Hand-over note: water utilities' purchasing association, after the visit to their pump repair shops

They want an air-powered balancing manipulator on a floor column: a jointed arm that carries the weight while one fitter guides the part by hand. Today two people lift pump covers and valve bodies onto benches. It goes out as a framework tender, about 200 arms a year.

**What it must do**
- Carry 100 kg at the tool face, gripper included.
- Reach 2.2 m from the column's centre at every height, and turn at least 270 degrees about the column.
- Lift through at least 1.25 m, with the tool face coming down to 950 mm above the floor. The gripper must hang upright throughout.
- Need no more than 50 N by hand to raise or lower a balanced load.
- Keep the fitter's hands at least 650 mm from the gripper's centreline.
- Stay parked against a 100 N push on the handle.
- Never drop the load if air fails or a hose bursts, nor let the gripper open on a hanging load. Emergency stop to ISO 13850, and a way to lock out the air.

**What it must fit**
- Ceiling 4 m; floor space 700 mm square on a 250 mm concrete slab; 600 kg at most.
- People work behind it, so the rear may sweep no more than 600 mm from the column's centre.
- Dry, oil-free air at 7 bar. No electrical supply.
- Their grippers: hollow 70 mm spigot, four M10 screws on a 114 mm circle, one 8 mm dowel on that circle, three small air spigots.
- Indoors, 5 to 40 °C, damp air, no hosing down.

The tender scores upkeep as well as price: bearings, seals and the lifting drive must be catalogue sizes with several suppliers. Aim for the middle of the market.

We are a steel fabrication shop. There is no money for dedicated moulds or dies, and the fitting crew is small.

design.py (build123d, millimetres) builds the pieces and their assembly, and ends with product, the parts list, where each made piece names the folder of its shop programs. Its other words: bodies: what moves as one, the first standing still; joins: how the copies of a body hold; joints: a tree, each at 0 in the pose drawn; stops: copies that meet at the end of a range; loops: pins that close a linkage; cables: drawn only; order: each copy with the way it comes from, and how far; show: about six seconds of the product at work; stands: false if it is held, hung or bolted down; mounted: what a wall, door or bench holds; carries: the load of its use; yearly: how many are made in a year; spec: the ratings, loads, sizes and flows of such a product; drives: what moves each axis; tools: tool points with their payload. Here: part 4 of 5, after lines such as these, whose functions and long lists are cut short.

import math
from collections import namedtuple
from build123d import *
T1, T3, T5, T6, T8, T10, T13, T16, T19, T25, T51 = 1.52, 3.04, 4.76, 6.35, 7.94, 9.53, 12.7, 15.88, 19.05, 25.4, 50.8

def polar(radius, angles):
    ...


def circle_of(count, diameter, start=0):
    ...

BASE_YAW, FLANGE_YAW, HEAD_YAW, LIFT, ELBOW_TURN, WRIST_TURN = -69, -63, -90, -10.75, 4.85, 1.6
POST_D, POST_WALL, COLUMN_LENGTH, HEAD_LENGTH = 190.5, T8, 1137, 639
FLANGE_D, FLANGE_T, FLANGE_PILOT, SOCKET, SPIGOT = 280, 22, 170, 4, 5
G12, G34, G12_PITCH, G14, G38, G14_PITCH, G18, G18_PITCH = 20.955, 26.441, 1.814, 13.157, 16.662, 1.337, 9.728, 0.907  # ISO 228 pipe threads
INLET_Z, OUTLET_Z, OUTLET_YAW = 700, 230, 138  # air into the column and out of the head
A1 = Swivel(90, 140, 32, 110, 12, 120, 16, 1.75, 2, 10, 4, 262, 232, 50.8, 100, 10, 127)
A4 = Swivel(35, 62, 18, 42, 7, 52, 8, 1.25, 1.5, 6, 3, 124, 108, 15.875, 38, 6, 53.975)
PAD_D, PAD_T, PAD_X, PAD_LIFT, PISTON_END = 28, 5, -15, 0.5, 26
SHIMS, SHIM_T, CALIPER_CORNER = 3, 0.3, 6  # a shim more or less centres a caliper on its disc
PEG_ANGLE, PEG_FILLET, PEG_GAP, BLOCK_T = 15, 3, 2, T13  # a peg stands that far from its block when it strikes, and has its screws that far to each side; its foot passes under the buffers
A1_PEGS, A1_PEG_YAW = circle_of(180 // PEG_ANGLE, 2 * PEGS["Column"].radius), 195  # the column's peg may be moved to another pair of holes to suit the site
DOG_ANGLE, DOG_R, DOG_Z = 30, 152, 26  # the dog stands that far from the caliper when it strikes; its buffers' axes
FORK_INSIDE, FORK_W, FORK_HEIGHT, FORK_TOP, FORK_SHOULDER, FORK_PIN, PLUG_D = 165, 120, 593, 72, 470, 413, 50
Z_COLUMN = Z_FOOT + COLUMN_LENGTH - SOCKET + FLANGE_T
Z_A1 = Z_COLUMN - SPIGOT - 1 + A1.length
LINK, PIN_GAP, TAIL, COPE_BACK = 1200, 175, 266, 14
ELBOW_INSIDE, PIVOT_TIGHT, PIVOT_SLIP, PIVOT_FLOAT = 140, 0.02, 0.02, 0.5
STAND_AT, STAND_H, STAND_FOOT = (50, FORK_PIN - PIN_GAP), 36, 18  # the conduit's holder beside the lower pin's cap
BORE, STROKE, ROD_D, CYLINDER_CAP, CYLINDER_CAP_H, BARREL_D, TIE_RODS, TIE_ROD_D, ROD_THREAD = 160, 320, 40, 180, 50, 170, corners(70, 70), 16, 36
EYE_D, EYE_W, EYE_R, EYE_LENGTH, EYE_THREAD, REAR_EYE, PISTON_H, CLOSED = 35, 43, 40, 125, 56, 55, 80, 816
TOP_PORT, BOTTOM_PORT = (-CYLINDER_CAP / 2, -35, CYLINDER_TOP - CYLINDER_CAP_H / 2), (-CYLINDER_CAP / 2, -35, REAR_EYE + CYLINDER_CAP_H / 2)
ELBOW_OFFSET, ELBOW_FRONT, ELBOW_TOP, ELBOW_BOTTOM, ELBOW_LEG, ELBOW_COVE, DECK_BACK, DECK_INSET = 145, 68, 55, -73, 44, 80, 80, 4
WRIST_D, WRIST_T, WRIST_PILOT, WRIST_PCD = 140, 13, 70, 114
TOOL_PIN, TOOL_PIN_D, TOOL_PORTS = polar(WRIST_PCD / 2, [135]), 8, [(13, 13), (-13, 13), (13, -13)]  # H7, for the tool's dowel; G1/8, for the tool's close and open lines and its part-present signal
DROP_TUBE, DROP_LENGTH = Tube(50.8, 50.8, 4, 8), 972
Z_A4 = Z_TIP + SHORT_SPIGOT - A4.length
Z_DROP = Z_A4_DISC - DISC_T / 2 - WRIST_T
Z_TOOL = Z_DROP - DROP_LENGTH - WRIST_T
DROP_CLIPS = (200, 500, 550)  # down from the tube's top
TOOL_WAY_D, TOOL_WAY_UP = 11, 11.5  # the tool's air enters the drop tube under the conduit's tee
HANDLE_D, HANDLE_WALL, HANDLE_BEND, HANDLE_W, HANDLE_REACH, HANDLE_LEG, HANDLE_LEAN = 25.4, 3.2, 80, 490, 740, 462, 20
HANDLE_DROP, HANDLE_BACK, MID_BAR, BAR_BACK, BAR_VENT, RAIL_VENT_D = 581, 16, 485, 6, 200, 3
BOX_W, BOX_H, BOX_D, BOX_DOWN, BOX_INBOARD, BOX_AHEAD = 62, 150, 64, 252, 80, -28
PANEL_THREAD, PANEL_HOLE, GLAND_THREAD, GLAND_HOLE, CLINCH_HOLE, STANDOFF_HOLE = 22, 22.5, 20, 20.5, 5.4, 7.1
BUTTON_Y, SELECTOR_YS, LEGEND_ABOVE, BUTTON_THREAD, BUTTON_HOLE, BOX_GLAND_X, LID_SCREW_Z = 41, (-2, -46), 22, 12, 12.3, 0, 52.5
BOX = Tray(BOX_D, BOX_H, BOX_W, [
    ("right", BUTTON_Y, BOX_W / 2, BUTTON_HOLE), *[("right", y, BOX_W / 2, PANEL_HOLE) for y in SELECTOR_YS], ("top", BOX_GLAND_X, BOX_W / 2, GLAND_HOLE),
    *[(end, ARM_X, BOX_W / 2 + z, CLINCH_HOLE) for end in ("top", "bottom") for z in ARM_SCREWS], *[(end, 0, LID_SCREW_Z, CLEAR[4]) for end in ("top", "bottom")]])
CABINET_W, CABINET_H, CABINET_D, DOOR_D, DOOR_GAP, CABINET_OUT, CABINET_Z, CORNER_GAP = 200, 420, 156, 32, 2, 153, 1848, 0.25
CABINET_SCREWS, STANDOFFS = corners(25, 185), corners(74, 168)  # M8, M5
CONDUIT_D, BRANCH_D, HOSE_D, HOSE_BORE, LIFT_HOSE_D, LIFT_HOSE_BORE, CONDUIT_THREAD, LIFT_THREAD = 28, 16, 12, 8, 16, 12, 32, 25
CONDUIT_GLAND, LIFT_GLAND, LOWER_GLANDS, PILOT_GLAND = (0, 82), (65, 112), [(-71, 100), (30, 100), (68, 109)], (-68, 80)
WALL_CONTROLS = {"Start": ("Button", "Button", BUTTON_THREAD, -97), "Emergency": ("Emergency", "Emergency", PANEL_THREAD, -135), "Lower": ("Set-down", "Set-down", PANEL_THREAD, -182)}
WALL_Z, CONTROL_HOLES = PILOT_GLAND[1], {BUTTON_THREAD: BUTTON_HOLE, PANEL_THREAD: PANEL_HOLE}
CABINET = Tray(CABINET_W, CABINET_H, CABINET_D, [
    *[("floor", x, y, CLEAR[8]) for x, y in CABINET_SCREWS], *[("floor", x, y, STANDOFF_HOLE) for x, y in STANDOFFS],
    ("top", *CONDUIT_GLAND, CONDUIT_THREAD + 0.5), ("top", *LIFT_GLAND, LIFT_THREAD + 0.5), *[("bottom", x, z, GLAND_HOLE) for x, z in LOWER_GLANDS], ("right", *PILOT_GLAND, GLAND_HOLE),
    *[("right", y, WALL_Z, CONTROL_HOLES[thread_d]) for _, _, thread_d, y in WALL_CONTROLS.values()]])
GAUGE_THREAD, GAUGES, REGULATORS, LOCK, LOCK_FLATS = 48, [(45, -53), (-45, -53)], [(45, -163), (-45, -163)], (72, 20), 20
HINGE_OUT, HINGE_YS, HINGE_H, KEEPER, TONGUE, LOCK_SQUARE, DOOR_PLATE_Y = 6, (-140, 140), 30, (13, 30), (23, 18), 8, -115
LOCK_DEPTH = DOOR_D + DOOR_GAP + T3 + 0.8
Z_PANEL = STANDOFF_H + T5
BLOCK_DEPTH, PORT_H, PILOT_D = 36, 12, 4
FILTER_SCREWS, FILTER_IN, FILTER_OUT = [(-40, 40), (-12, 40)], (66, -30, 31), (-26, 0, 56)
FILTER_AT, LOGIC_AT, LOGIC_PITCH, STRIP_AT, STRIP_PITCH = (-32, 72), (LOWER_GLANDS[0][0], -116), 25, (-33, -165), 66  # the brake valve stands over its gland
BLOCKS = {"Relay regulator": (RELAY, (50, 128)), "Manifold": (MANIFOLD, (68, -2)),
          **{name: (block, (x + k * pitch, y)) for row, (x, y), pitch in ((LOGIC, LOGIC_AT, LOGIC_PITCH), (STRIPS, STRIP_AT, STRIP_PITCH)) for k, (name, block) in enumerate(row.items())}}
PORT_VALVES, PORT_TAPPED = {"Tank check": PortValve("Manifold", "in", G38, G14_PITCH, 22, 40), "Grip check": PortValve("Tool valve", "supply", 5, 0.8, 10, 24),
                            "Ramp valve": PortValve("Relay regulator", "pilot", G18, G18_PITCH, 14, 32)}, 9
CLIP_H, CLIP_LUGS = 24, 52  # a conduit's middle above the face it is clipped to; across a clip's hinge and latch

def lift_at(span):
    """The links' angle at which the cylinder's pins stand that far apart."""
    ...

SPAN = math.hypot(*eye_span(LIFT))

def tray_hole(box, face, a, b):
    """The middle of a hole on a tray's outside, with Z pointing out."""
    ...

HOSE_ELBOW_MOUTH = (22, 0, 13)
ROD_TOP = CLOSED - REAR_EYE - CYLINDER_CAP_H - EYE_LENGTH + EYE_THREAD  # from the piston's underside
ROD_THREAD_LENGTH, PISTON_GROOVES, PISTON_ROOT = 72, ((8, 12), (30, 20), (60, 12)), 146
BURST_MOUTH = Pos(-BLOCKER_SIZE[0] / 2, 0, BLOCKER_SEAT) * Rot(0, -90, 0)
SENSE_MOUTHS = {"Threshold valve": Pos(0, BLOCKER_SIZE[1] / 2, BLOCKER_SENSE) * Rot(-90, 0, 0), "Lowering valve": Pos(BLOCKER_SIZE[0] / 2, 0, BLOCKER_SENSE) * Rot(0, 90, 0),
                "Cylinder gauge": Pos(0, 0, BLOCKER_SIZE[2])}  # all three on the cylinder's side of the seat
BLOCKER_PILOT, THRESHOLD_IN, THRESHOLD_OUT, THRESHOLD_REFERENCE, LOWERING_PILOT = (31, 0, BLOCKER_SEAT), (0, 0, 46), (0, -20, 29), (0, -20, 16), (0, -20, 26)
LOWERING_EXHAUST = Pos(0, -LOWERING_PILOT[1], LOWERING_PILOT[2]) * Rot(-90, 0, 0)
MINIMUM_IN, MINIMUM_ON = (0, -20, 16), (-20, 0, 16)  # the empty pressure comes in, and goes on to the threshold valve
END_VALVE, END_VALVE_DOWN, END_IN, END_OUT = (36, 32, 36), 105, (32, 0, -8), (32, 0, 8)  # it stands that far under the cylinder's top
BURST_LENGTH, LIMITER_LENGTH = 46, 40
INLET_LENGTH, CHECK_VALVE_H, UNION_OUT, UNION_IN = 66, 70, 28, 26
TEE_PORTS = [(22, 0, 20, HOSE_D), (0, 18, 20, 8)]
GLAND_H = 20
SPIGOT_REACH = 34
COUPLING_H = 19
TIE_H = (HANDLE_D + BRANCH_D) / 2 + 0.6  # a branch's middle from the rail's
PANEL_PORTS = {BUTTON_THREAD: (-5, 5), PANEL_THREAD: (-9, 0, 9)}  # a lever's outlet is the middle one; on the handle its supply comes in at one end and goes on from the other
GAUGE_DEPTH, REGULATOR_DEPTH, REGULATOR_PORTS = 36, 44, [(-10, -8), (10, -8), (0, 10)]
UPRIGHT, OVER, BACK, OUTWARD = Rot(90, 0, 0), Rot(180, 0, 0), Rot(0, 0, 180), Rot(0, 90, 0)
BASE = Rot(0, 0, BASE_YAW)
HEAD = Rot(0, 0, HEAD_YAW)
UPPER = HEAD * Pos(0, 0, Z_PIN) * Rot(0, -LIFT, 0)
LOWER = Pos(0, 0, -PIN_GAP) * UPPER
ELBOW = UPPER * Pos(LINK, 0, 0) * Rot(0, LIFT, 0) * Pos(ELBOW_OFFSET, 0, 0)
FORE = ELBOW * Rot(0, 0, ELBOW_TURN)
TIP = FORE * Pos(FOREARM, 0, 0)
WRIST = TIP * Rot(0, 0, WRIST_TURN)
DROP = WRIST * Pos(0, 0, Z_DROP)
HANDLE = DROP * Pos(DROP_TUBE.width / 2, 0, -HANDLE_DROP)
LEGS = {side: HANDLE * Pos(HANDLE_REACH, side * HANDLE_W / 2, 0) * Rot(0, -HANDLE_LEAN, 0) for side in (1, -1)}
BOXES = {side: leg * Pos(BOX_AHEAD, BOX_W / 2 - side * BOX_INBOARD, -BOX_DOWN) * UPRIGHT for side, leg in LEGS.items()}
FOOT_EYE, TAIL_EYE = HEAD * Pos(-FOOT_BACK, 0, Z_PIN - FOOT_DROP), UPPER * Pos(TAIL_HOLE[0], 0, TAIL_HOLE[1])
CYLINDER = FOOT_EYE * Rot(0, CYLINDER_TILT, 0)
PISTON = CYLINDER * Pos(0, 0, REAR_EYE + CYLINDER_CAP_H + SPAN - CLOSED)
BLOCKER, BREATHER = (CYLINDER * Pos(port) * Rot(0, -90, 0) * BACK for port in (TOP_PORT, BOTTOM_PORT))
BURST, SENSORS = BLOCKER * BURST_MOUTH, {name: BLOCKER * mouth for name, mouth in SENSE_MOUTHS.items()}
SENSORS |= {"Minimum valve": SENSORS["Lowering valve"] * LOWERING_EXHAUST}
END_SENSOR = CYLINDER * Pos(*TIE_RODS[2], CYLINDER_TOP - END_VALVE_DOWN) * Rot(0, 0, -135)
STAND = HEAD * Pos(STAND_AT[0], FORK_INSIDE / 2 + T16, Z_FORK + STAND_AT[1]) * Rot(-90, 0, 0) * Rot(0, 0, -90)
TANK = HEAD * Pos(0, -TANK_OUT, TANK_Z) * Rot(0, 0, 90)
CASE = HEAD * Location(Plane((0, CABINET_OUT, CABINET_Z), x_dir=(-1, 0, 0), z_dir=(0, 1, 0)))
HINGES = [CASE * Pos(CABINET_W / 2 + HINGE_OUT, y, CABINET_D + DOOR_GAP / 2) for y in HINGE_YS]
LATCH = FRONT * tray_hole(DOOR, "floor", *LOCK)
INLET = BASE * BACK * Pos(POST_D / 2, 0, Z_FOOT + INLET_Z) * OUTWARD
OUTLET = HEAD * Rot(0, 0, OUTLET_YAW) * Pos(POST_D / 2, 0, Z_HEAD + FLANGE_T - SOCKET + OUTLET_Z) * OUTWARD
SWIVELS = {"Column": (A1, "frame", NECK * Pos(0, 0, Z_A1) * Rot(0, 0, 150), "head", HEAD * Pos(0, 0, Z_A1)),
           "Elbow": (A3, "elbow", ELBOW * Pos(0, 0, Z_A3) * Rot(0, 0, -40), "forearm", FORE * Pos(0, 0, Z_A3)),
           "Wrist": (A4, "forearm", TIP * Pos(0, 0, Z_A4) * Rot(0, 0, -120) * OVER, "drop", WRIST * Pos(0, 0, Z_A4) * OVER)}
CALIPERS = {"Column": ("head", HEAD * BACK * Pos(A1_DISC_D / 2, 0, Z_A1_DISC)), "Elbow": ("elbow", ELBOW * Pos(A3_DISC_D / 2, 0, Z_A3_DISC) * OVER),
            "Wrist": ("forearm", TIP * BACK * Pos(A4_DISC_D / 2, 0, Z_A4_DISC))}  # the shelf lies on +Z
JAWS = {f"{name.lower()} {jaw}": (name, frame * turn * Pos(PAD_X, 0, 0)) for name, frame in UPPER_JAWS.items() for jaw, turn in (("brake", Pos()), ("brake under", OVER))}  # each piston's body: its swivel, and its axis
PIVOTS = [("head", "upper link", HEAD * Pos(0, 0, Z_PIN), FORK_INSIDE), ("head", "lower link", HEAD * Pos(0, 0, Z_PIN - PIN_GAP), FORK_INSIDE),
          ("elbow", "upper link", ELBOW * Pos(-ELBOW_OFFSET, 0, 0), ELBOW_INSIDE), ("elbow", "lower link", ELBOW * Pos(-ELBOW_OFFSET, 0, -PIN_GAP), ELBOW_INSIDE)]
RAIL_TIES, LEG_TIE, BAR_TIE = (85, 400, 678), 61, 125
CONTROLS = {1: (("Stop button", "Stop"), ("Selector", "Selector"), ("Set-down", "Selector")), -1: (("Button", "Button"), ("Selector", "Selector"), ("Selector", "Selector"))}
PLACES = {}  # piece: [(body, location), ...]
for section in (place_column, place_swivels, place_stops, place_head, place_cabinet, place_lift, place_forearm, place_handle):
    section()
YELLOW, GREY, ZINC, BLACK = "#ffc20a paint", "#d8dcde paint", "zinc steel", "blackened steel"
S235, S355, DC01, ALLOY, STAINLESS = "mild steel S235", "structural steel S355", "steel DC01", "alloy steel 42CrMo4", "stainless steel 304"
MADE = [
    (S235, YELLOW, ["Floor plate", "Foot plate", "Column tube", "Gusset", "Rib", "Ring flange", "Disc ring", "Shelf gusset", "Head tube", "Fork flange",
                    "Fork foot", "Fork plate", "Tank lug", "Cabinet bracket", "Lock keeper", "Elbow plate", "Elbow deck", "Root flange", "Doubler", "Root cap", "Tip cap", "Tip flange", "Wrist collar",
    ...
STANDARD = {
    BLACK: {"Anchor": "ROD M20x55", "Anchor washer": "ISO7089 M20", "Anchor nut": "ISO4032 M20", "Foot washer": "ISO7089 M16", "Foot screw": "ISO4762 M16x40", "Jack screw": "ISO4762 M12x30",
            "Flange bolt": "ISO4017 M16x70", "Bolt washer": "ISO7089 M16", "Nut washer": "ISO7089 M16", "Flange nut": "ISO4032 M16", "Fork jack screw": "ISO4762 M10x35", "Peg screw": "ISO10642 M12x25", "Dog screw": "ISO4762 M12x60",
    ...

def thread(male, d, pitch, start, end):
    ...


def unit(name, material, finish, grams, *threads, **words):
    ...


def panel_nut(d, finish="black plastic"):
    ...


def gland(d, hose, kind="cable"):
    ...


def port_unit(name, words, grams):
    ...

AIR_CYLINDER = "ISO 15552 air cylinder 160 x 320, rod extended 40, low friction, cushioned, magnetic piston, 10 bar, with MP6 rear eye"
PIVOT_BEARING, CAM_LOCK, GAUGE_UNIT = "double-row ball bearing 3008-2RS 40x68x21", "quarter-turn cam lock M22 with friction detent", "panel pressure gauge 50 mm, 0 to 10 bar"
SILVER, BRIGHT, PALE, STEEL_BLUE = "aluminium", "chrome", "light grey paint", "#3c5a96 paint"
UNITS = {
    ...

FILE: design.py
    **port_unit("Tank check", "non-return valve G3/8, push-in 12 mm, 10 bar", 70),
    **port_unit("Grip check", "soft-seated non-return valve M5, push-in 4 mm, 10 bar", 9),
    **port_unit("Ramp valve", "one-way precision throttle G1/8, push-in 4 mm, free outward, set to fill the pilot in 1.5 s", 25),
    "Emergency head": unit("latching emergency stop head 22 mm, 40 mm mushroom, twist to reset", "PA6", "#c8102e plastic", 45, thread(True, PANEL_THREAD, 1.5, 0, -12)),
    "Emergency valve": unit("3/2 panel valve M5 for a 22 mm head, normally open", "aluminium", SILVER, 80, thread(False, PANEL_THREAD, 1.5, 0, 12)),
    "Tool coupling": unit("self-sealing air coupling G1/8 with a swivelling 4 mm push-in port", "brass", "nickel", 12, thread(True, G18, G18_PITCH, 0, WRIST_T - SOCKET)),
    "Pilot gland": gland(GLAND_THREAD, "4 x 4"),
    "Conduit gland": gland(CONDUIT_THREAD, CONDUIT_D, "conduit"), "Lift gland": gland(LIFT_THREAD, LIFT_HOSE_D), "Hose gland": gland(GLAND_THREAD, HOSE_D), "Box gland": gland(GLAND_THREAD, BRANCH_D, "conduit"),
    "Conduit gland nut": panel_nut(CONDUIT_THREAD), "Lift gland nut": panel_nut(LIFT_THREAD), "Hose gland nut": panel_nut(GLAND_THREAD), "Box gland nut": panel_nut(GLAND_THREAD), "Gauge nut": panel_nut(GAUGE_THREAD),
    "Regulator nut": panel_nut(PANEL_THREAD, "nickel"), "Lock body nut": panel_nut(PANEL_THREAD, "nickel"),
    "Hinge pin": unit("weld-on hinge 60, leaf with grooved pin", S235, YELLOW, 25),
    "Hinge socket": unit("weld-on hinge 60, socket leaf", S235, YELLOW, 20),
    "Gauge": unit(GAUGE_UNIT, "steel", BRIGHT, 110, thread(True, GAUGE_THREAD, 1.5, 0, -24)),
    "Gauge glass": unit(GAUGE_UNIT, "PC", "white plastic", 4),
    "Pilot regulator": unit("precision pilot regulator with M22x1.5 panel neck and 4 mm push-in ports, 0.1 to 8 bar", "aluminium", "grey plastic", 140, thread(True, PANEL_THREAD, 1.5, 0, 9)),
    "Lock body": unit(CAM_LOCK, "zinc", BRIGHT, 35, thread(True, PANEL_THREAD, 1.5, 0, -20)),
    "Lock insert": unit(CAM_LOCK, "zinc", BRIGHT, 35, thread(False, 6, 1, 0.2 - LOCK_DEPTH - T3, 10 - LOCK_DEPTH)),
    "Pivot outer ring": unit(PIVOT_BEARING, "bearing steel 100Cr6", "steel", 190),
    "Pivot inner ring": unit(PIVOT_BEARING, "bearing steel 100Cr6", "steel", 100),
    "Cylinder body": unit(AIR_CYLINDER, "aluminium", SILVER, 14500, *[thread(False, G34, G12_PITCH, port, (port[0] + 20, *port[1:])) for port in (TOP_PORT, BOTTOM_PORT)]),
    "Cylinder rod": unit(AIR_CYLINDER, "steel", BRIGHT, 7500, thread(True, ROD_THREAD, 2, ROD_TOP, ROD_TOP - ROD_THREAD_LENGTH)),
    "Rod seal": unit(AIR_CYLINDER, "TPU", "#1e8c50 rubber", 8),
    "Piston seal": unit(AIR_CYLINDER, "rubber NBR", "black rubber", 38),
    "Wear band": unit(AIR_CYLINDER, "acetal (POM)", "white plastic", 95),
    "Rod eye": unit("ISO 8139 spherical rod eye M36x2, bore 35", "steel", ZINC, 2000, thread(False, ROD_THREAD, 2, -EYE_LENGTH, EYE_THREAD + 4 - EYE_LENGTH)),
    "Rod nut": unit("piston rod nut M36x2", "steel", ZINC, 170, thread(False, ROD_THREAD, 2, 0, 14)),
    "Rod collar": unit("two-piece clamp collar 40 x 60 x 18 with a polyurethane face", "steel", ZINC, 210),
    "Blocking valve": unit("air-piloted blocking valve G3/4, normally closed, with three G1/8 ports on the cylinder's side", "aluminium", SILVER, 340, thread(True, G34, G12_PITCH, 0, -16),
                           *[thread(False, d, pitch, mouth.position, (mouth * Pos(0, 0, -depth)).position) for mouth, d, pitch, depth in [(BURST_MOUTH, G12, G12_PITCH, 14), *[(m, G18, G18_PITCH, 9) for m in SENSE_MOUTHS.values()]]]),
    "Burst valve": unit("excess flow valve G1/2, push-in 16 mm, free toward the cylinder, shuts at 900 L/min out of it", "aluminium", SILVER, 70, thread(True, G12, G12_PITCH, 0, -12)),
    "Threshold valve": unit("venting differential pressure switch valve G1/8, open under its reference plus 0.1 bar", "aluminium", PALE, 50, thread(True, G18, G18_PITCH, 0, -7)),
    "Lowering valve": unit("air-piloted 2/2 valve G1/8, normally closed, with 2 mm choke and latching hand knob", "aluminium", SILVER, 60, thread(True, G18, G18_PITCH, 0, -7),
                           thread(False, G18, G18_PITCH, LOWERING_EXHAUST.position, (LOWERING_EXHAUST * Pos(0, 0, -PORT_TAPPED)).position)),
    "Minimum valve": unit("air-piloted back pressure valve G1/8 with silencer, 1 to 1, shut under its reference", "aluminium", SILVER, 45, thread(True, G18, G18_PITCH, 0, -7)),
    "End valve": unit("magnetically worked 3/2 valve, normally open, with a clamp for a 16 mm tie rod", "aluminium", PALE, 90),
    "Cylinder gauge": unit("pressure gauge 40 mm G1/8, 0 to 10 bar", "steel", BRIGHT, 60, thread(True, G18, G18_PITCH, 0, -7)),
    "Rise limiter": unit("excess flow valve G3/4, shuts at 160 L/min outward", "aluminium", SILVER, 90, thread(True, G34, G12_PITCH, 0, -14), thread(False, G34, G12_PITCH, LIMITER_LENGTH, LIMITER_LENGTH - 16)),
    "Silencer": unit("sintered silencer G3/4", "sintered bronze", "bronze", 90, thread(True, G34, G12_PITCH, 0, -14)),
    "Rating plate": unit("self-adhesive rating plate 110 x 68", "aluminium", "white paint", 12),
    "Legend plate": unit("self-adhesive legend plate 40 x 14", "aluminium", "#3a3a3a paint", 1),
    "Door plate": unit("self-adhesive legend plate 40 x 14", "aluminium", "white paint", 1),
    "Conduit clip": unit("conduit holder 28", "PA6", "black plastic", 12),
    "Conduit stand": unit("conduit holder 28 with a raised foot", "PA6", "black plastic", 14),
    "Conduit branch": unit("conduit Y piece 28-16-28 with foot", "PA6", "black plastic", 30),
    "Conduit tee": unit("conduit tee 16-28-16 with foot and grommet", "PA6", "black plastic", 30),
    "Cable tie": unit("cable tie 7.6 x 200", "PA6", "black plastic", 2, flexible=True),
    "Button head": unit("push button head 12 mm", "brass", "dark grey metal", 15, thread(True, BUTTON_THREAD, 1, 0, -12)),
    "Stop button head": unit("latching emergency stop head 12 mm, 30 mm mushroom, pull to reset", "PA6", "#c8102e plastic", 20, thread(True, BUTTON_THREAD, 1, 0, -12)),
    "Button valve": unit("3/2 panel valve M5 for a 12 mm head, normally closed", "aluminium", SILVER, 35, thread(False, BUTTON_THREAD, 1, 0, 12)),
    "Stop valve": unit("3/2 panel valve M5 for a 12 mm head, normally open", "aluminium", SILVER, 35, thread(False, BUTTON_THREAD, 1, 0, 12)),
    "Selector head": unit("two-position lever head 22 mm with detent", "zinc", "nickel", 70, thread(True, PANEL_THREAD, 1.5, 0, -12)),
    "Set-down head": unit("two-position lever head 22 mm with spring return", "zinc", "nickel", 70, thread(True, PANEL_THREAD, 1.5, 0, -12)),
    "Set-down valve": unit("3/2 panel valve M5 for a 22 mm head, normally closed, with a piped exhaust", "aluminium", SILVER, 80, thread(False, PANEL_THREAD, 1.5, 0, 12)),
    "Selector valve": unit("3/2 panel valve M5 for a 22 mm head, with a through supply", "aluminium", SILVER, 80, thread(False, PANEL_THREAD, 1.5, 0, 12))}
for name, number, grams in (("Column", 18, 1750), ("Elbow", 12, 590), ("Wrist", 7, 220)):
    swivel = SWIVELS[name][0]
    bearing = f"taper roller bearing 320{number:02d} {swivel.bore}x{swivel.outer}x{swivel.width}"
    UNITS |= {f"{name} cup": unit(bearing, "bearing steel 100Cr6", "steel", round(0.35 * grams)), f"{name} cone": unit(bearing, "bearing steel 100Cr6", "steel", round(0.65 * grams)),
              f"{name} seal": unit(f"radial shaft seal DIN 3760 {swivel.seal_d}x{swivel.outer}x{swivel.seal_w}", "rubber NBR", "black rubber", grams // 20),
              f"{name} shield": unit(f"Nilos sealing ring 320{number:02d} AV", "steel", ZINC, grams // 45),
              f"{name} tab washer": unit(f"tab washer DIN 5406 MB{number}", "steel", BLACK, grams // 20),
              f"{name} lock nut": unit(f"slotted lock nut DIN 981 KM{number}", "steel", BLACK, grams // 3, thread(False, swivel.bore, swivel.pitch, 0, swivel.nut_w))}

pieces = {name: {"folder": name.lower().replace(" ", "_"), "material": material, "finish": finish} for material, finish, names in MADE for name in names}
pieces |= {name: {"bought": size, "finish": finish} for finish, parts in STANDARD.items() for name, size in parts.items()} | UNITS

X, Y, Z, NX, NY, NZ = (1, 0, 0), (0, 1, 0), (0, 0, 1), (-1, 0, 0), (0, -1, 0), (0, 0, -1)


def point(frame, at=(0, 0, 0)):
    return [round(v, 3) for v in (frame * Pos(at)).position]


def way(frame, along):
    return [round(v, 6) + 0.0 for v in ((frame * Pos(along)).position - frame.position).normalized()]


def frame_of(name, number=1):
    return PLACES[name][number - 1][1]


def named(name, numbers=None):
    return [f"{name}-{k}" for k in numbers or range(1, len(PLACES[name]) + 1)]


def six(k):
    return range(6 * k + 1, 6 * k + 7)


def join(kind, ones, others):
    """Each of the first with its share of the second."""
    count = max(len(ones), len(others))
    return [[ones[k * len(ones) // count], others[k * len(others) // count], kind] for k in range(count)]


bodies = {"frame": []}
for name, spots_of in PLACES.items():
    for number, (body, _) in enumerate(spots_of, 1):
        bodies.setdefault(body, []).append(f"{name}-{number}")

# MAG fillet welds on the structure, TIG on the cabinet, handle and clamps
# Each spindle is welded into both bevels of its flange, whose faces are then skimmed square to it; a pick of the rated load changes the stress in these welds by 20 MPa at most
# Flare-bevel welds with a 6 throat fill the forearm's round corners along both its flanges, so that its webs bear straight on them; no weld bead is drawn
WELDS = [
    (named("Column tube"), ["Foot plate-1", "Ring flange-1", *named("Gusset"), *named("Rib", six(0))]), (named("Foot plate"), named("Gusset")), (named("Ring flange", (1, 2)), named("Rib")),
    (named("Column housing"), ["Ring flange-2", "Disc ring-1", *named("Rib", six(1))]), *[(named(f"{name} spindle"), named(f"{name} spindle flange")) for name in SWIVELS],
    (named("Head tube"), [*named("Ring flange", (3, 4)), *named("Cylinder bracket"), *named("Tank lug"), *named("Cabinet bracket")]), (named("Cylinder bracket"), ["Ring flange-3"]),
    (named("Cylinder bracket"), named("Column shelf")), (["Column shelf-1", "Ring flange-3"], named("Stop block")), (named("Wrist shelf"), named("Wrist block")),
    (named("Fork flange"), [*named("Fork plate"), "Fork foot-1"]), (named("Fork foot"), named("Fork plate")),
    (named("Upper link"), ["Fork boss-1", "Elbow boss-1", *named("Tail plate")]), (named("Tail plate"), ["Fork boss-1"]), (named("Lower link"), ["Fork boss-2", "Elbow boss-2"]),
    (named("Elbow housing"), [*named("Elbow deck"), "Elbow shelf-1", "Shelf gusset-1"]), (named("Elbow plate"), ["Elbow deck-1"]), (named("Elbow plate"), ["Elbow deck-2"]),
    (["Elbow shelf-1", "Wrist shelf-1"], named("Shelf gusset")), (named("Wrist housing"), ["Wrist collar-1", "Wrist shelf-1", "Shelf gusset-2"]),
    (named("Forearm tube"), ["Root flange-1", "Tip flange-1", "Root cap-1", "Tip cap-1", *named("Doubler")]), (named("Drop tube"), ["Drop flange-1", "Tool flange-1", "Cross bar-1"]),
    (named("Handle loop"), [*named("Cross bar"), *named("Rail cap")]), (named("Box arm"), named("Clamp base")),
    (named("Cabinet"), ["Lock keeper-1", *named("Hinge pin")]), (named("Door"), named("Hinge socket"))]
PRESS_FITS = [
    *[(named(f"{name} housing"), [*named(f"{name} cup"), f"{name} seal-1"]) for name in SWIVELS], *[(named(f"{name} spindle"), [f"{name} cone-1"]) for name in SWIVELS],
    (named("Fork boss") + named("Elbow boss"), named("Pivot outer ring", (1, 3, 5, 7))), (named("Cabinet"), named("Standoff")), (named("Valve box"), named("Arm nut")), (named("Box lid"), named("Lid nut")),
    (named("Fork foot"), named("Fork plug")), (named("Stop dog"), named("Elbow disc pin", (3, 4))), (["Ring flange-1", "Column spindle flange-1", "Ring flange-4", "Wrist collar-1"], named("Flange pin")),
    (named("Disc ring"), named("Column disc pin")), (named("Elbow spindle flange"), named("Elbow disc pin", (1, 2))), (named("Wrist spindle flange"), named("Wrist pin"))]
joins = [j for a, b in WELDS for j in join("weld", a, b)] + [j for a, b in PRESS_FITS for j in join("press", a, b)]
joins += join("glue", named("Valve box"), named("Legend plate")) + join("glue", ["Elbow plate-1"], named("Rating plate")) + join("glue", named("Door"), named("Door plate"))
joins += join("clamp", named("Cylinder rod"), named("Rod collar")) + join("clamp", named("Cylinder body"), named("End valve"))
joins += join("tie", named("Cable tie", (1, 6)), ["Cross bar-1"]) + join("tie", named("Cable tie", (2, 3, 4, 5, 7, 8, 9, 10)), named("Handle loop"))


def free_turn(peg):
    """How far a peg can go round from the pose, each way, until it meets a buffer; peg: its angle ahead of the block."""
    return PEG_ANGLE - peg % 360, 360 - PEG_ANGLE - peg % 360


def joint(name, kind, on, moves, frame, axis, **words):
    return {"name": name, "type": kind, "on": on, "moves": moves, "at": point(frame), "axis": way(frame, axis), **words}


COLUMN_TURN = free_turn(FLANGE_YAW + A1_PEG_YAW - HEAD_YAW - 180)
RANGES = {name: [round(v, 2) for v in ends] for name, ends in (
    ("Column", (-COLUMN_TURN[1], -COLUMN_TURN[0])), ("Elbow", (DOG_ANGLE - 180 - ELBOW_TURN, 180 - DOG_ANGLE - ELBOW_TURN)),
    ("Wrist", free_turn(WRIST_TURN - 180)))}
LIFT_RANGE = [round(lift_at(span) - LIFT, 2) for span in (CLOSED + STROKE, CLOSED)]
DOOR_RIM = (HINGE_OUT + 2 * T1, DOOR_D + DOOR_GAP / 2 - 2 * T1)  # the middle of the door's front bend, from the hinge
DOOR_SWING = round(180 + math.degrees(math.atan2(*DOOR_RIM) + math.asin((HINGE_OUT - 2 * T1) / math.hypot(*DOOR_RIM))), 1)
joints = [
    joint("column", "hinge", "frame", "head", HEAD * Pos(0, 0, Z_A1 - A1.span / 2), Z, range=RANGES["Column"], holds_by="hand"),
    joint("lift", "hinge", "head", "upper link", UPPER, NY, range=LIFT_RANGE),
    joint("lower link", "hinge", "head", "lower link", LOWER, NY),
    joint("level", "hinge", "upper link", "elbow", PIVOTS[2][2], NY),
    joint("elbow", "hinge", "elbow", "forearm", ELBOW, Z, range=RANGES["Elbow"], holds_by="hand"),
    joint("wrist", "hinge", "forearm", "drop", TIP * Pos(0, 0, Z_A4 + A4.span / 2), Z, range=RANGES["Wrist"], holds_by="hand"),
    joint("cylinder tilt", "hinge", "head", "barrel", FOOT_EYE, NY),
    joint("stroke", "slide", "barrel", "rod", PISTON, Z, range=[round(CLOSED - SPAN, 2), round(CLOSED + STROKE - SPAN, 2)]),
    *[joint(body, "slide", CALIPERS[name][0], body, jaw * Pos(0, 0, PISTON_END), NZ, range=[0, PAD_LIFT]) for body, (name, jaw) in JAWS.items()],
    joint("door", "hinge", "head", "door", HINGES[0], Y, range=[0, DOOR_SWING], after={"lock": 90}, holds_by="hand"),
    joint("lock", "hinge", "door", "lock", LATCH, Z, range=[0, 90], holds_by=["Lock body-1", "Lock insert-1"])]
loops = [{"between": ["lower link", "elbow"], "at": point(PIVOTS[3][2]), "axis": way(HEAD, Y)}, {"between": ["rod", "upper link"], "at": point(TAIL_EYE), "axis": way(HEAD, Y)}]
STRIKES = {"Column": (("Column buffer-2", "Column peg-1"), ("Column buffer-1", "Column peg-1")), "Elbow": (("Elbow buffer-2", "Caliper-2"), ("Elbow buffer-1", "Caliper-2")),
           "Wrist": (("Wrist buffer-1", "Wrist peg-1"), ("Wrist buffer-2", "Wrist peg-1"))}
stops = [{"joint": name.lower(), "at": at, "between": list(two)} for name, ends in STRIKES.items() for at, two in zip(RANGES[name], ends)]
stops += [{"joint": "door", "at": DOOR_SWING, "between": ["Door-1", "Cabinet-1"]}]
stops += [{"joint": "lift", "at": at, "between": ["Cylinder rod-1", "Cylinder body-1"]} for at in LIFT_RANGE]
stops += [stop for k, (body, (name, _)) in enumerate(JAWS.items(), 1) for stop in ({"joint": body, "at": 0, "between": [f"Brake piston-{k}", f"Caliper-{(k + 1) // 2}"]},
                                                                                 {"joint": body, "at": PAD_LIFT, "between": [f"Brake pad-{k}", f"{name} disc-1"]})]

SUPPLY_BAR, LIFT_BAR, PAYLOAD, BRAKE_FORCE = 7, 6, 100, 4000
PULL = math.pi / 4 * (BORE ** 2 - ROD_D ** 2) * LIFT_BAR / 10
LIFT_TORQUE = round(PULL * TAIL / 1000, -2)
# The tail's rise keeps the balance within 25 N of hand force over the whole lift: 2.6 bar empty, 5.0 bar with the rated load
# The lift has no friction brake: its "brake" is the blocking valve, which traps the cylinder's air at a stop or when the supply fails
# A caliper's springs give 800 N closed and 900 N open, and its 50 mm piston 980 N at 5 bar; a wedge of 6 to 1, 85% efficient, turns that into the rated force on each pad
drives = [{"joint": "lift", "by": ["Cylinder body-1", "Cylinder rod-1"], "rated": LIFT_TORQUE, "peak": LIFT_TORQUE, "speed": 20, "brake": True},
          *[{"joint": body, "by": [f"Caliper-{(k + 1) // 2}", f"Brake piston-{k}"], "rated": BRAKE_FORCE, "peak": BRAKE_FORCE, "speed": 10} for k, body in enumerate(JAWS, 1)]]


def via(body, frame, at, along=None):
    return [body, point(frame, at), along and way(frame, along)]


def free(body, frame, *points):
    return [via(body, frame, at) for at in points]


def bent(body, frame, radius, *points):
    """Straight runs with round corners."""
    points = [Vector(p) for p in points]
    runs = [(b - a).normalized() for a, b in zip(points, points[1:])]
    through = [(points[0], runs[0])]
    for corner, before, after in zip(points[1:], runs, runs[1:]):
        back = radius * math.tan(math.radians(before.get_angle(after) / 2))
        through += [(corner - before * back, before), (corner + after * back, after)]
    through.append((points[-1], runs[-1]))
    return [via(body, frame, tuple(p), tuple(d)) for k, (p, d) in enumerate(through) if not k or (p - through[k - 1][0]).length > 1]


def hose(d, *through, finish="black rubber"):
    """A point without a direction follows its neighbours."""
    for before, here, after in zip(through, through[1:], through[2:]):
        a, b = (Vector(q[1]) - Vector(p[1]) for p, q in ((before, here), (here, after)))
        here[2] = here[2] or [round(v, 4) for v in (a.normalized() * b.length + b.normalized() * a.length).normalized()]
    return {"d": d, "finish": finish, "through": list(through)}


def clipped(*clips):
    return [via(PLACES[name][k - 1][0], frame_of(name, k), (x, 0, CLIP_H), X) for name, k, half in clips for x in (-half, half)]


def port(name):
    """A push-in port on the valve plate, named by its valve and its use, in the cabinet's frame."""
    word, use = name.split(" ", 1)
    valve, = [valve for valve in BLOCKS if valve.startswith(word)]
    (block, (x, y)), heights = BLOCKS[valve], {(each.block, each.port): each.height for each in PORT_VALVES.values()}
    return x + block.ports[use][0], y + block.ports[use][1], Z_PANEL + BLOCK_DEPTH + heights.get((valve, use), PORT_H)


def bridge(start, end, level):
    return hose(HOSE_D, *bent("head", CASE, 3 * HOSE_D + 1, start, (*start[:2], level), (*end[:2], level), end), finish=BLUE)


def on_panel(at, offset):
    return at[0] + offset[0], at[1] + offset[1], Z_PANEL + offset[2]


def leave(name, at):
    """From a port on the valve plate, down through one of the lower glands."""
    x, y, z = port(name)
    return (x, y, z), (x, y, at[1]), (at[0], -CABINET_H / 2 - GLAND_H, at[1])


def door_port(k, n):
    x, y = REGULATOR_PORTS[n]
    return tuple((CASE.inverse() * frame_of("Pilot regulator", k) * Pos(x, y, -REGULATOR_DEPTH)).position)


def to_door(start, k, n, level, top):
    """Up and down again in a loop, which pays out as the door opens."""
    end = door_port(k, n)
    through = bent("head", CASE, PILOT_BEND, start, (*start[:2], level), (start[0], top, level), (end[0], top, end[2] - 20), (*end[:2], end[2] - 20), end)
    return hose(PILOT_D, *through[:-3], *[["door", *rest] for _, *rest in through[-3:]], finish=BLUE)


def to_gauge(k):
    start, end = door_port(k, 2), tuple((CASE.inverse() * frame_of("Gauge", k) * Pos(0, 0, -GAUGE_DEPTH)).position)
    return hose(4, *bent("door", CASE, 16, start, (*start[:2], start[2] - 17), (*end[:2], start[2] - 17), end), finish=BLUE)


BUNDLE, PILOT_BUNDLE, PILOT_BEND = circle_of(3, 4.8) + circle_of(10, 13.4, 18), circle_of(4, 5.8, 45), 13  # the tubes in the main conduit, and in the gland toward the cylinder
WALL_PORTS, WALL_LEAD = {"in": 0, "exhaust": 1, "out": -1}, 20


def lead(name, level):
    """From a tube's end to its first corner: a place in the conduit or the pilot gland, a port of a control on the wall, or one on the valve plate."""
    word, use = name.split(" ", 1)
    if word == "Conduit":
        (x, z), (u, v) = CONDUIT_GLAND, BUNDLE[int(use)]
        return [(x + u, CABINET_H / 2 - 9, z + v), (x + u, CABINET_H / 2 - 20, z + v), (x + 4 * u, 130, level)]
    if word == "Gland":
        (y, z), (u, v) = PILOT_GLAND, PILOT_BUNDLE[int(use)]
        return [(CABINET_W / 2 + GLAND_H, y + u, z + v), (CABINET_W / 2 - WALL_LEAD, y + u, z + v)]
    if word in WALL_CONTROLS:
        _, _, thread_d, y = WALL_CONTROLS[word]
        x, z = CABINET_W / 2 - T1 - thread_d - 8, WALL_Z - PANEL_PORTS[thread_d][WALL_PORTS[use]]
        return [(x, y, z), (x - WALL_LEAD, y, z)]
    return [port(name), (*port(name)[:2], level)]


def pilot_run(start, end, level, *bends):
    return bent("head", CASE, PILOT_BEND, *lead(start, level), *[(x, y, level) for x, y in bends], *lead(end, level)[::-1])


def to_cylinder(row, *end):
    """Out through the gland in the cabinet's back wall, and behind the head to a valve on the cylinder."""
    u, v = PILOT_BUNDLE[int(row[1].split()[1])]
    return hose(PILOT_D, *pilot_run(*row), *free("head", HEAD * Pos(-3 * v, 3 * v, 4 * u), (-200, 215, 1795), (-320, 160, 1860), (-400, 90, 1950)), *end)


def on_cylinder(*points):
    """A short tube between two valves; each point is a frame and a place in it."""
    return hose(PILOT_D, *bent("barrel", Pos(), PILOT_BEND, *[point(frame, at) for frame, at in points]), finish=BLUE)


def ahead(frame, at, along):
    """A port's end, and the first corner of its tube."""
    return (frame, at), (frame, tuple(Vector(at) + Vector(along) * (PILOT_BEND + 3)))

def in_box(side):
    """Four tubes from the gland, and two loops that pass the supply from valve to valve: each lever has it at its outer ports, and its outlet between them."""
    def mouth(k, n):
        thread_d = PANEL_THREAD if k else BUTTON_THREAD
        return BOX_D / 2 - T1 - thread_d - 8, (BUTTON_Y, *SELECTOR_YS)[k], BOX_W / 2 + PANEL_PORTS[thread_d][n]

    runs = [[start, (-13, *start[1:]), (-13, *end[1:]), end] for start, end in ((mouth(0, 0), mouth(1, 0)), (mouth(1, 2), mouth(2, 2)))]
    for (u, v), end, bend in (((-2.2, -2.2), mouth(0, 1), None), ((2.2, -2.2), mouth(1, 1), (-12, 3, 63)), ((2.2, 2.2), mouth(2, 1), (-18, 29, 57)), ((-2.2, 2.2), mouth(2, 0), (-20, 31, 40))):
        x, z = BOX_GLAND_X + u, BOX_W / 2 + v
        runs.append([(x, BOX_H / 2 - 9, z), *([(x, 61, z), bend, (bend[0], *end[1:])] if bend else [(x, end[1], z)]), end])
    return [hose(PILOT_D, *bent("drop", BOXES[side], 12.2, *run), finish=BLUE) for run in runs]


def branch(side):
    leg, tee, y = LEGS[side], frame_of("Conduit tee"), side * HANDLE_W / 2
    gland_x, gland_y = BOX_AHEAD + BOX_GLAND_X, -side * BOX_INBOARD
    return hose(BRANCH_D, via("drop", tee, (0, side * (SPIGOT_REACH - 12), CLIP_H), (0, side, 0)), via("drop", tee, (0, side * SPIGOT_REACH, CLIP_H), (0, side, 0)),
                *bent("drop", HANDLE, 64, (0, side * BAR_TIE, TIE_H), (0, y, TIE_H), (RAIL_TIES[-1] + 8, y, TIE_H)), via("drop", leg, (TIE_H, 0, -LEG_TIE), NZ),
                via("drop", leg, ((TIE_H + gland_x) / 2 + 5, gland_y / 2 - 2 * side, (BOX_H / 2 + GLAND_H - BOX_DOWN - LEG_TIE) / 2), (1.2 * (gland_x - TIE_H), gland_y, -5)),
                via("drop", leg, (gland_x, gland_y, BOX_H / 2 + GLAND_H - BOX_DOWN), NZ), via("drop", leg, (gland_x, gland_y, BOX_H / 2 - 9 - BOX_DOWN), NZ))


def to_tool(x, y, lane, rise):
    """From the conduit's tee through the drop tube's wall, and down inside it in one slack turn."""
    z, end = TOOL_WAY_UP - DROP_CLIPS[-1] + rise, Z_TOOL + SOCKET + COUPLING_H - Z_DROP
    turn = [via("drop", DROP * Rot(0, 0, 90 * k), (x, y, end + 70 * k), NZ) for k in range(4, -1, -1)]
    return hose(PILOT_D, *bent("drop", DROP, 16, (DROP_TUBE.width / 2 + CLIP_H - CONDUIT_D / 2, lane, z), (-rise, lane, z), (-rise, lane, z - 16)), *turn, finish=BLUE)


def slack_coil(frame, radius, low, high, turns):
    """A spiral that swells from the axis and returns to it; it takes up the head's turning, and lets the hose's fittings be drawn out."""
    shares = [k / (12 * turns) for k in range(1, 12 * turns)]
    return free("frame", frame, *[(*polar(radius * math.sin(math.pi * t) ** 2, [360 * turns * t])[0], low + t * (high - low)) for t in shares])


def spigot(k):
    return [via(PLACES["Conduit branch"][k - 1][0], frame_of("Conduit branch", k), (0, y, CLIP_H), Y) for y in (SPIGOT_REACH - 12, SPIGOT_REACH)]


def brake_mouth(name, k):
    return via(PLACES[name][k - 1][0], frame_of(name, k), HOSE_ELBOW_MOUTH, NX)


#   Mains, 12 mm: check valve, inlet valve, column, hollow spindle, head union, filter regulator, tank check, manifold; the tank hangs on the manifold, and stays full if the mains fail.
#   Lift, 16 mm: relay regulator, burst valve, blocking valve, the cylinder's rod side. Both valves sit on the cylinder's port; the blocking valve is open only while it has its pilot.
#   Balance: two pilot regulators with their gauges (empty, with the tool on; loaded), load valve, ramp valve, the relay's pilot. A pick takes 1.5 s, and 580 L/min at most.
#   Run: manifold, emergency stop on the cabinet, run valve, stop button on the handle, and back to the run valve's holding port. Only this held air feeds the levers and the load valve's signal.
#     Either stop vents it: the calipers close, the blocking valve shuts, the tool keeps its grip, and nothing can be switched. Both latch: once the pressed one is reset, only the start button on the cabinet brings it back.
#   Stop box: stop button, brakes lever, set-down lever. The brakes lever pilots the brake valve, which opens each caliper by a line of its own.
#     The set-down line passes through the exhaust of the cabinet's lever, so that either lets the arm down.
#   Grip box: load lever, grip lever, release button. The grip lever closes the tool valve; release opens it through the timer, and only with the grip lever off.
#   Tool: manifold, grip check, tool valve, then a close and an open line. A tool locks its closing side by a check valve that the open line pilots, so a vented line releases nothing.
#   Part valve: held = load lever AND part present AND tool closed. That alone sets the load valve to loaded.
#   Threshold: tank, end valve, threshold valve. It passes air only while the cylinder is within 0.1 bar (4 kg) of the empty pressure and the piston is 15 or more from the lift's lower end.
#   Interlock: reset = set-down AND threshold, and it beats set; timer = reset AND load valve at empty. So the load is borne by something else, and one hand holds set-down, before the other can release.
#     Blocking pilot = (held OR at empty) AND NOT set-down, through the lift valve: the loaded pressure never reaches the cylinder without a gripped part.
#     Set-down also opens the lowering valve: the load sinks at 0.1 m/s, and the minimum valve on its exhaust ends the bleed at the empty pressure.
#   Faults: a burst lift hose or a dumping relay shuts the burst valve at 0.6 m/s; a tank under 5.8 bar shuts the blocking valve, while the regulators still hold 5.0 bar.
#     If a load is torn from the tool, blocking valve and rise limiter shut, and the arm springs up about 0.4 m on the trapped air; set-down then brings it back to empty.
#   Lock-out: set the load down and release it; shut the inlet valve; empty the tank by its drain cock; let the arm down by the lowering valve's knob, until the cylinder gauge shows nothing.
BLUE = "#2f7fd0 plastic"
Z_INLET, Z_OUTLET, GLAND_END = INLET.position.Z, OUTLET.position.Z, CABINET_H / 2 + GLAND_H
BRAKE_GLAND, SUPPLY_GLAND, TANK_GLAND = LOWER_GLANDS
FILTER_MOUTH = on_panel(FILTER_AT, FILTER_IN)
ROUND_BOSS = 53  # the elbow brake's branch passes under the disc, and down between the upper link's boss and the decks
# Pilot tubes in the cabinet: their two ends, the height at which each runs above the cabinet's floor, and any corners on its way
LINKS = [("Load out", "Relay pilot", 120), ("Manifold brake", "Brake supply", 74), ("Manifold tool", "Tool supply", 89), ("Tool closed", "Part closed", 77), ("Part set", "Load set", 74),
         ("Part held", "Interlock held", 74), ("Load at empty", "Interlock at empty", 74), ("Interlock reset", "Load reset", 81), ("Interlock timer", "Timer pilot", 75), ("Interlock lift", "Lift in", 77),
         ("Timer out", "Tool release", 82), ("Run load", "Load run", 80), ("Manifold stop", "Emergency in", 97), ("Emergency out", "Run supply", 76), ("Manifold start", "Start in", 110),
         ("Start out", "Run start", 87), ("Run lower", "Lower in", 74, (66, -127)), ("Lower out", "Interlock set-down", 79)]
CONDUIT_TUBES = [("Conduit 3", "Run out", 101), ("Conduit 4", "Run hold", 105), ("Conduit 8", "Brake pilot", 83), ("Conduit 5", "Lower exhaust", 98, (8, -42)), ("Conduit 12", "Run grip box", 84),
                 ("Conduit 0", "Part lever", 82), ("Conduit 9", "Tool grip", 82), ("Conduit 7", "Timer in", 100), ("Conduit 11", "Brake elbow", 74), ("Conduit 1", "Brake wrist", 95),
                 ("Conduit 6", "Tool close", 110), ("Conduit 2", "Tool open", 87), ("Conduit 10", "Part part", 83)]
CYLINDER_TUBES = [("Lift out", "Gland 1", 76), ("Interlock lowering", "Gland 0", 91), ("Interlock threshold", "Gland 2", 84), ("Load reference", "Gland 3", 76)]
DOOR_TUBES = [("Manifold empty", 1, 0, 105, 68), ("Manifold loaded", 2, 0, 108, 58), ("Load empty", 1, 1, 112, 60), ("Load loaded", 2, 1, 132, 67)]  # the port, its regulator and that one's port, the height, the top of the loop
THRESHOLD, LOWERING, MINIMUM = (SENSORS[f"{name} valve"] for name in ("Threshold", "Lowering", "Minimum"))
cables = [
    hose(HOSE_D, *bent("frame", BASE * BACK, 48, (POST_D / 2 - UNION_IN, 0, Z_INLET), (0, 0, Z_INLET), (0, 0, Z_INLET + 48)), *slack_coil(BASE, 55, Z_INLET + 48, Z_COLUMN - 20, 2), via("frame", BASE, (0, 0, Z_COLUMN - 20), Z),
         *bent("head", HEAD * Rot(0, 0, OUTLET_YAW), 48, (0, 0, Z_OUTLET - 48), (0, 0, Z_OUTLET), (POST_D / 2 - UNION_IN, 0, Z_OUTLET)), finish=BLUE),
    hose(HOSE_D, via("head", OUTLET, (0, 0, UNION_OUT), Z), *free("head", HEAD, (-126, 126, 1700), (-131, 193, 1630), (-107, 241, 1567), (-50, 255, 1567)), via("head", CASE, (SUPPLY_GLAND[0], -GLAND_END, SUPPLY_GLAND[1]), Y),
         via("head", CASE, (SUPPLY_GLAND[0], -80, SUPPLY_GLAND[1]), Y), via("head", CASE, FILTER_MOUTH, Y)),
    bridge(on_panel(FILTER_AT, (*FILTER_OUT[:2], FILTER_OUT[2] + PORT_H)), port("Manifold in"), 146), bridge(port("Manifold relay"), port("Relay in"), 100),
    hose(HOSE_D, *bent("head", CASE, 47, *leave("Manifold tank", TANK_GLAND)), *free("head", HEAD, (-87, 238, 1569), (-114, 193, 1570), (-140, 150, 1640), (-142, 75, 1780), (-135, -30, 1880), (-85, -140, 1945), (-16, -173, 2014)),
         via("head", frame_of("Tank tee"), TEE_PORTS[0][:3], NX)),
    hose(LIFT_HOSE_D, *bent("head", CASE, 3 * LIFT_HOSE_D + 2, port("Relay out"), (*port("Relay out")[:2], LIFT_GLAND[1]), (LIFT_GLAND[0], GLAND_END, LIFT_GLAND[1])),
         *free("head", HEAD, (-95, 215, 2190), (-150, 150, 2285), (-255, 65, 2350), (-365, -10, 2330)), via("barrel", BURST, (0, 0, BURST_LENGTH), NZ)),
    hose(8, via("head", frame_of("Tank tee"), TEE_PORTS[1][:3], Y), *free("head", HEAD, (-59, -237, 2039), (-89, -205, 2058), (-140, -190, 2125), (-260, -195, 2140), (-385, -175, 2095)), via("barrel", END_SENSOR, END_IN, NX)),
    on_cylinder(*ahead(END_SENSOR, END_OUT, X), *ahead(THRESHOLD, THRESHOLD_IN, Z)[::-1]), on_cylinder(*ahead(MINIMUM, MINIMUM_ON, NX), *ahead(THRESHOLD, THRESHOLD_REFERENCE, NY)[::-1]),
    hose(HOSE_D, *bent("head", CASE, 38, *leave("Brake column", BRAKE_GLAND)), *free("head", HEAD, (49, 231, 1566), (-40, 190, 1522), (-151, 130, 1487), (-248, 73, 1464)), brake_mouth("Hose elbow", 1)),
    hose(CONDUIT_D, via("head", CASE, (CONDUIT_GLAND[0], CABINET_H / 2 - 9, CONDUIT_GLAND[1]), Y), via("head", CASE, (CONDUIT_GLAND[0], GLAND_END, CONDUIT_GLAND[1]), Y),
         *free("head", HEAD, (5, 203, 2187), (22, 163, 2275)), *[via("head", STAND, (x, 0, STAND_H), X) for x in (-10, 10)], *free("head", HEAD, (49, 148, 2531), (47, 163, 2640), (68, 121, 2739), (120, 28, 2756), (186, -21, 2694), (246, -16, 2625)),
         *clipped(("Conduit clip", 1, 10), ("Conduit clip", 2, 10), ("Conduit branch", 1, 22)),
         *free("elbow", ELBOW, (-201, -63, 88), (-185, -93, 100), (-141, -146, 189), (-35, -83, 271)), *clipped(("Conduit clip", 3, 10), ("Conduit clip", 4, 10), ("Conduit clip", 5, 10), ("Conduit branch", 2, 22)),
         *free("forearm", TIP, (117, -24, 191), (218, -79, 101), (172, -124, -18)), *free("drop", WRIST, (126, -109, -72)),
         *clipped(("Conduit clip", 6, 10), ("Conduit clip", 7, 10), ("Conduit tee", 1, 18))),
    hose(BRANCH_D, *spigot(1), via("upper link", frame_of("Conduit branch"), (50, SPIGOT_REACH + 50, CLIP_H), X),
         *bent("elbow", ELBOW * Pos(-ELBOW_OFFSET, ROUND_BOSS, 0), ROUND_BOSS, (0, 0, ROUND_BOSS), (ROUND_BOSS, 0, ROUND_BOSS), (ROUND_BOSS, 0, -ROUND_BOSS)),
         *free("elbow", ELBOW, (-70, 48, -115), (83, 20, -143), (202, 35, -123), (216, 45, -22)), brake_mouth("Conduit elbow", 1)),
    hose(BRANCH_D, *spigot(2), via("forearm", TIP, (-30, 84, 178), (-1, 0, -5)), *free("forearm", TIP, (-76, 57, 108), (-148, 1, 70)), brake_mouth("Conduit elbow", 2)),
    branch(1), branch(-1), *in_box(1), *in_box(-1), *[to_tool(*at, *lane) for at, lane in zip(TOOL_PORTS, circle_of(3, 4.7, -30))],
    *[to_door(port(start), *rest) for start, *rest in DOOR_TUBES], to_gauge(1), to_gauge(2),
    *[hose(PILOT_D, *pilot_run(*row), finish=BLUE) for row in LINKS + CONDUIT_TUBES],
    to_cylinder(CYLINDER_TUBES[0], *free("head", HEAD, (-430, 10, 2045)), via("barrel", BLOCKER, BLOCKER_PILOT, NX)),
    to_cylinder(CYLINDER_TUBES[1], *free("head", HEAD, (-388, 50, 2060)), via("barrel", LOWERING, LOWERING_PILOT, Y)),
    to_cylinder(CYLINDER_TUBES[2], *free("head", HEAD, (-465, -10, 2030), (-455, -75, 2130)), via("barrel", THRESHOLD, THRESHOLD_OUT, Y)),
    to_cylinder(CYLINDER_TUBES[3], *free("head", HEAD, (-412, -5, 2000)), via("barrel", MINIMUM, MINIMUM_IN, Y))]


def put(name, numbers=None, along=Z, travel=70, together=(), **words):
    """Steps that bring in copies of a piece, each along its own axis."""
    steps = {}
    for k in numbers or range(1, len(PLACES[name]) + 1):
        steps.setdefault(tuple(way(frame_of(name, k), along)), []).extend([f"{name}-{k}", *[f"{other}-{k}" for other in together]])
    return [{"put": names, "from": list(direction), "travel": travel, **words} for direction, names in steps.items()]


def sideways(name, numbers, travel):
    """Screws and nuts of a flange that has other pieces over it: in from the side, then along their own axes."""
    middle = sum((frame_of(name, k).position for k in numbers), Vector()) / len(numbers)
    return [{"put": [f"{name}-{k}"], "path": [[travel * v for v in way(frame_of(name, k), Z)], [round(v, 2) for v in (frame_of(name, k).position - middle).normalized() * 160]]} for k in numbers]


def first(*names):
    return [{"put": list(names)}]


def group(name, steps):
    return [{"group": name, "steps": steps}]


def bring(name, frame, along, travel):
    return [{"put": [f"@{name}"], "from": way(frame, along), "travel": travel}]


def inside(name, numbers, back, frame, out):
    """In through the open side of a box, then along its own axis onto its thread."""
    return [{"put": [f"{name}-{k}"], "path": [[back * v for v in way(frame_of(name, k), Z)], [out * v for v in way(frame, Z)]]} for k in numbers]


def swivel_unit(name, number, housing_steps_, extra=()):
    swivel, _, _, _, inner = SWIVELS[name]
    shaft = group(f"{name} shaft", first(f"{name} spindle-1") + put(f"{name} spindle flange") + list(extra))
    return shaft + group(f"{name} swivel", housing_steps_ + put("Grease nipple", [number]) + put(f"{name} cup", along=NZ, travel=110, together=[f"{name} cone"]) + put(f"{name} seal")
                         + bring(f"{name} shaft", inner, Z, swivel.length + 40) + put(f"{name} shield") + put(f"{name} tab washer") + put(f"{name} lock nut"))


def caliper_steps(k):
    names = [f"Caliper-{k}", *named("Brake piston", (2 * k - 1, 2 * k)), *named("Brake pad", (2 * k - 1, 2 * k))]
    shims = [step for n in range(SHIMS) for step in put("Caliper shim", [SHIMS * (k - 1) + n + 1], X, 80)]
    screws = (put("Caliper screw", range(1, 5), travel=26), put("Long caliper screw", travel=31), put("Caliper screw", range(5, 9), travel=26))[k - 1]
    return [{"put": names, "from": way(frame_of("Caliper", k), X), "travel": 130}] + shims + screws + (put("Conduit elbow", [k - 1]) if k > 1 else put("Hose elbow"))


def bearings(k):
    """Into both bosses of a link: the fixed bearing, the sleeve, then the floating bearing."""
    rings = [put("Pivot outer ring", (2 * k - end, 2 * k + 4 - end), together=["Pivot inner ring"]) for end in (1, 0)]
    return rings[0] + put("Fork sleeve", [k], Z, FORK_INSIDE) + put("Elbow sleeve", [k], Z, ELBOW_INSIDE) + rings[1]


def pin_steps_(name, k, n):
    """The pin passes the plates with room to spare; its caps then draw it into line."""
    ends = (2 * n - 1, 2 * n)
    return put(name, [k], NZ, 220) + put("Pivot cap", ends) + put("Pivot screw", ends)


def bolts(k):
    """Over the column's disc there is room only for a spanner: there each bolt is lifted while its washer and nut go under it."""
    steps = sideways("Bolt washer", six(k), 5) + sideways("Flange bolt", six(k), 72) if k < 2 else put("Bolt washer", six(k)) + put("Flange bolt", six(k), travel=90)
    if k != 1:
        return steps + sideways("Nut washer", six(k), 26) + sideways("Flange nut", six(k), 23)
    return steps + [step | {"aside": {f"Flange bolt-{n}": [0, 0, 25]}} for name in ("Nut washer", "Flange nut") for n, step in zip(six(k), sideways(name, six(k), 2))]


def control_steps(head, valve, mouth, box, out):
    """A head goes into its hole, and its valve onto it from inside the box."""
    head_k, valve_k = ([n for n, (_, at) in enumerate(PLACES[name], 1) if (at.position - mouth.position).length < 2 * T1] for name in (f"{head} head", f"{valve} valve"))
    return put(f"{head} head", head_k) + inside(f"{valve} valve", valve_k, 12, box, out)


def box_steps(k, side):
    box, two, four = BOXES[side], (2 * k - 1, 2 * k), range(4 * k - 3, 4 * k + 1)
    steps = group(f"lid {k}", first(f"Box lid-{k}") + put("Lid nut", two, travel=20))
    controls = [step for (head, valve), y in zip(CONTROLS[side], (BUTTON_Y, *SELECTOR_YS)) for step in control_steps(head, valve, box * tray_hole(BOX, "right", y, BOX_W / 2), box, 60)]
    steps += group(f"box {k}", first(f"Valve box-{k}") + inside("Arm nut", four, 6, box, 60) + put("Box gland", [k]) + inside("Box gland nut", [k], 9, box, 60)
                   + put("Legend plate", range(3 * k - 2, 3 * k + 1)) + controls + bring(f"lid {k}", box, Z, 30) + put("Lid screw", two))
    for n in two:
        steps += group(f"clamp {n}", first(f"Clamp base-{n}") + [{"put": [f"Box arm-{n}"], "from": way(LEGS[side], Z if n % 2 else NZ), "travel": 20}])
        steps += bring(f"clamp {n}", LEGS[side], NX, 50) + put("Clamp half", [n], X) + put("Clamp screw", (2 * n - 1, 2 * n), travel=25)
    return steps + bring(f"box {k}", LEGS[side], X, 100) + put("Arm screw", four, travel=20)


order = [
    *put("Floor plate"), *put("Anchor"), *put("Anchor washer"), *put("Anchor nut"),
    *group("column", first("Foot plate-1") + put("Column tube") + put("Gusset", along=X, travel=200) + put("Ring flange", [1], NZ) + put("Rib", six(0), X) + put("Inlet valve") + put("Check valve") + put("Flange pin", [1])),
    *bring("column", BASE, Z, 80), *put("Jack screw"), *put("Foot washer"), *put("Foot screw"),
    *swivel_unit("Column", 1, first("Column housing-1") + put("Ring flange", [2], NZ) + put("Rib", six(1), X) + put("Disc ring") + put("Column disc") + put("Column disc pin") + put("Disc screw", six(0))
                 + put("Column peg") + put("Peg screw"), put("Flange pin", [2])),
    *bring("Column swivel", BASE, Z, 40), *bolts(0),
    *group("head", first("Ring flange-3") + put("Head tube") + put("Ring flange", [4], NZ) + put("Cylinder bracket", along=X, travel=120) + put("Column shelf", along=NZ) + put("Stop block", along=Y) + put("Tank lug", along=X)
           + put("Cabinet bracket", along=NZ) + put("Column buffer") + put("Flange pin", [3])),
    *bring("head", HEAD, Z, 60), *bolts(1), *put("Head union"), *caliper_steps(1),
    *group("fork", first("Fork flange-1") + put("Fork foot") + put("Fork plate", along=Y) + put("Fork plug")), *bring("fork", HEAD, Z, 40), *bolts(2), *put("Fork jack screw"),
    *group("lower link", first("Lower link-1") + put("Fork boss", [2], NX) + put("Elbow boss", [2], X) + bearings(2)), *bring("lower link", HEAD, X, 200), *pin_steps_("Fork pin", 2, 2),
    *group("upper link", first("Upper link-1") + put("Fork boss", [1], NX) + put("Elbow boss", [1], X) + put("Tail plate", [1], NZ) + put("Tail plate", [2]) + bearings(1)),
    *bring("upper link", HEAD, Z, 300), *pin_steps_("Fork pin", 1, 1),
    *swivel_unit("Elbow", 2, first("Elbow housing-1") + put("Elbow shelf", along=X) + put("Shelf gusset", [1], X) + put("Elbow deck", [1], NZ) + put("Elbow deck", [2]) + put("Elbow plate", [1], NZ) + put("Elbow plate", [2]) + put("Rating plate"),
                 put("Elbow disc", along=NZ, travel=220) + put("Elbow disc pin", (1, 2), NZ) + put("Disc screw", range(7, 11), travel=25)
                 + put("Stop dog") + put("Dog screw") + put("Elbow disc pin", (3, 4), NZ) + put("Elbow buffer", travel=20)),
    *bring("Elbow swivel", ELBOW, X, 150), *pin_steps_("Elbow pin", 1, 3), *pin_steps_("Elbow pin", 2, 4), *caliper_steps(2),
    *group("cylinder", first("Cylinder body-1", "Cylinder rod-1", "Rod seal-1", "Wear band-1", *named("Piston seal")) + put("Rod collar", travel=110) + put("Rod nut", along=NZ, travel=90) + put("Rod eye")
           + put("End valve", along=X) + [step for name in ("Blocking valve", "Burst valve", *SENSORS, "Rise limiter", "Silencer") for step in put(name)]),
    *bring("cylinder", CYLINDER, NX, 220), *put("Cylinder pin", along=NZ, travel=110), *put("Cylinder pin cap", travel=30), *put("Cylinder pin screw", travel=30),
    *group("forearm", first("Forearm tube-1") + put("Root cap") + put("Tip cap", along=NZ) + put("Doubler", [1], NZ) + put("Doubler", [2]) + put("Root flange", along=NZ) + put("Tip flange", along=NZ)),
    *bring("forearm", FORE, Z, 40), *put("Root screw"),
    *swivel_unit("Wrist", 3, first("Wrist housing-1") + put("Wrist collar") + put("Wrist shelf", along=X) + put("Shelf gusset", [2], X) + put("Wrist block", along=NY) + put("Wrist buffer")),
    *group("handle", first("Handle loop-1") + put("Cross bar", [2], NZ, MID_BAR + 40) + put("Cross bar", [1], NZ) + put("Rail cap")),
    *group("drop tube", first("Drop tube-1") + put("Drop flange", along=NZ) + put("Tool flange", along=NZ) + bring("handle", HANDLE, X, 60)),
    *group("wrist", first("@Wrist swivel") + put("Flange pin", [4]) + put("Wrist pin", along=NZ) + put("Wrist disc", along=NZ) + put("Wrist peg", along=X) + put("Wrist peg screw", travel=30)
           + bring("drop tube", DROP, NZ, 40) + sideways("Wrist washer", six(1), 5) + sideways("Drop screw", six(0), 36) + caliper_steps(3)),
    *bring("wrist", TIP, NZ, 40), *sideways("Wrist washer", six(0), 5), *sideways("Collar screw", six(0), 26), *sideways("Tool screw", range(1, 5), 14), *put("Tool coupling", along=NZ), *box_steps(1, 1), *box_steps(2, -1),
    *group("tank", first("Tank-1") + put("Tank tee") + put("Drain cock")), *bring("tank", TANK, Y, 200), *put("Tank screw", travel=25),
    *group("valves", first("Valve plate-1") + [step for name in ("Filter regulator", *BLOCKS, "Filter screw", "Valve screw", *PORT_VALVES) for step in put(name)]),
    *group("cabinet", first("Cabinet-1") + put("Lock keeper") + put("Hinge pin", along=X) + put("Standoff", along=NZ) + bring("valves", CASE, Z, CABINET_D) + put("Plate screw", travel=CABINET_D) + put("Conduit gland") + put("Lift gland") + put("Hose gland") + put("Pilot gland")
           + [step for head, valve, _, y in WALL_CONTROLS.values() for step in control_steps(head, valve, CASE * tray_hole(CABINET, "right", y, WALL_Z), CASE, 100)]
           + inside("Conduit gland nut", [1], 10, CASE, 120) + inside("Lift gland nut", [1], 10, CASE, 100) + inside("Hose gland nut", range(1, 5), 10, CASE, 100)),
    *bring("cabinet", CASE, Z, 40), *put("Cabinet screw", travel=22),
    *[{"put": [name], "path": [[-15 * v for v in way(CASE, Z)], [0, 0, math.copysign(60, y)]]} for name, (_, y) in zip(named("Cabinet nut"), CABINET_SCREWS)],
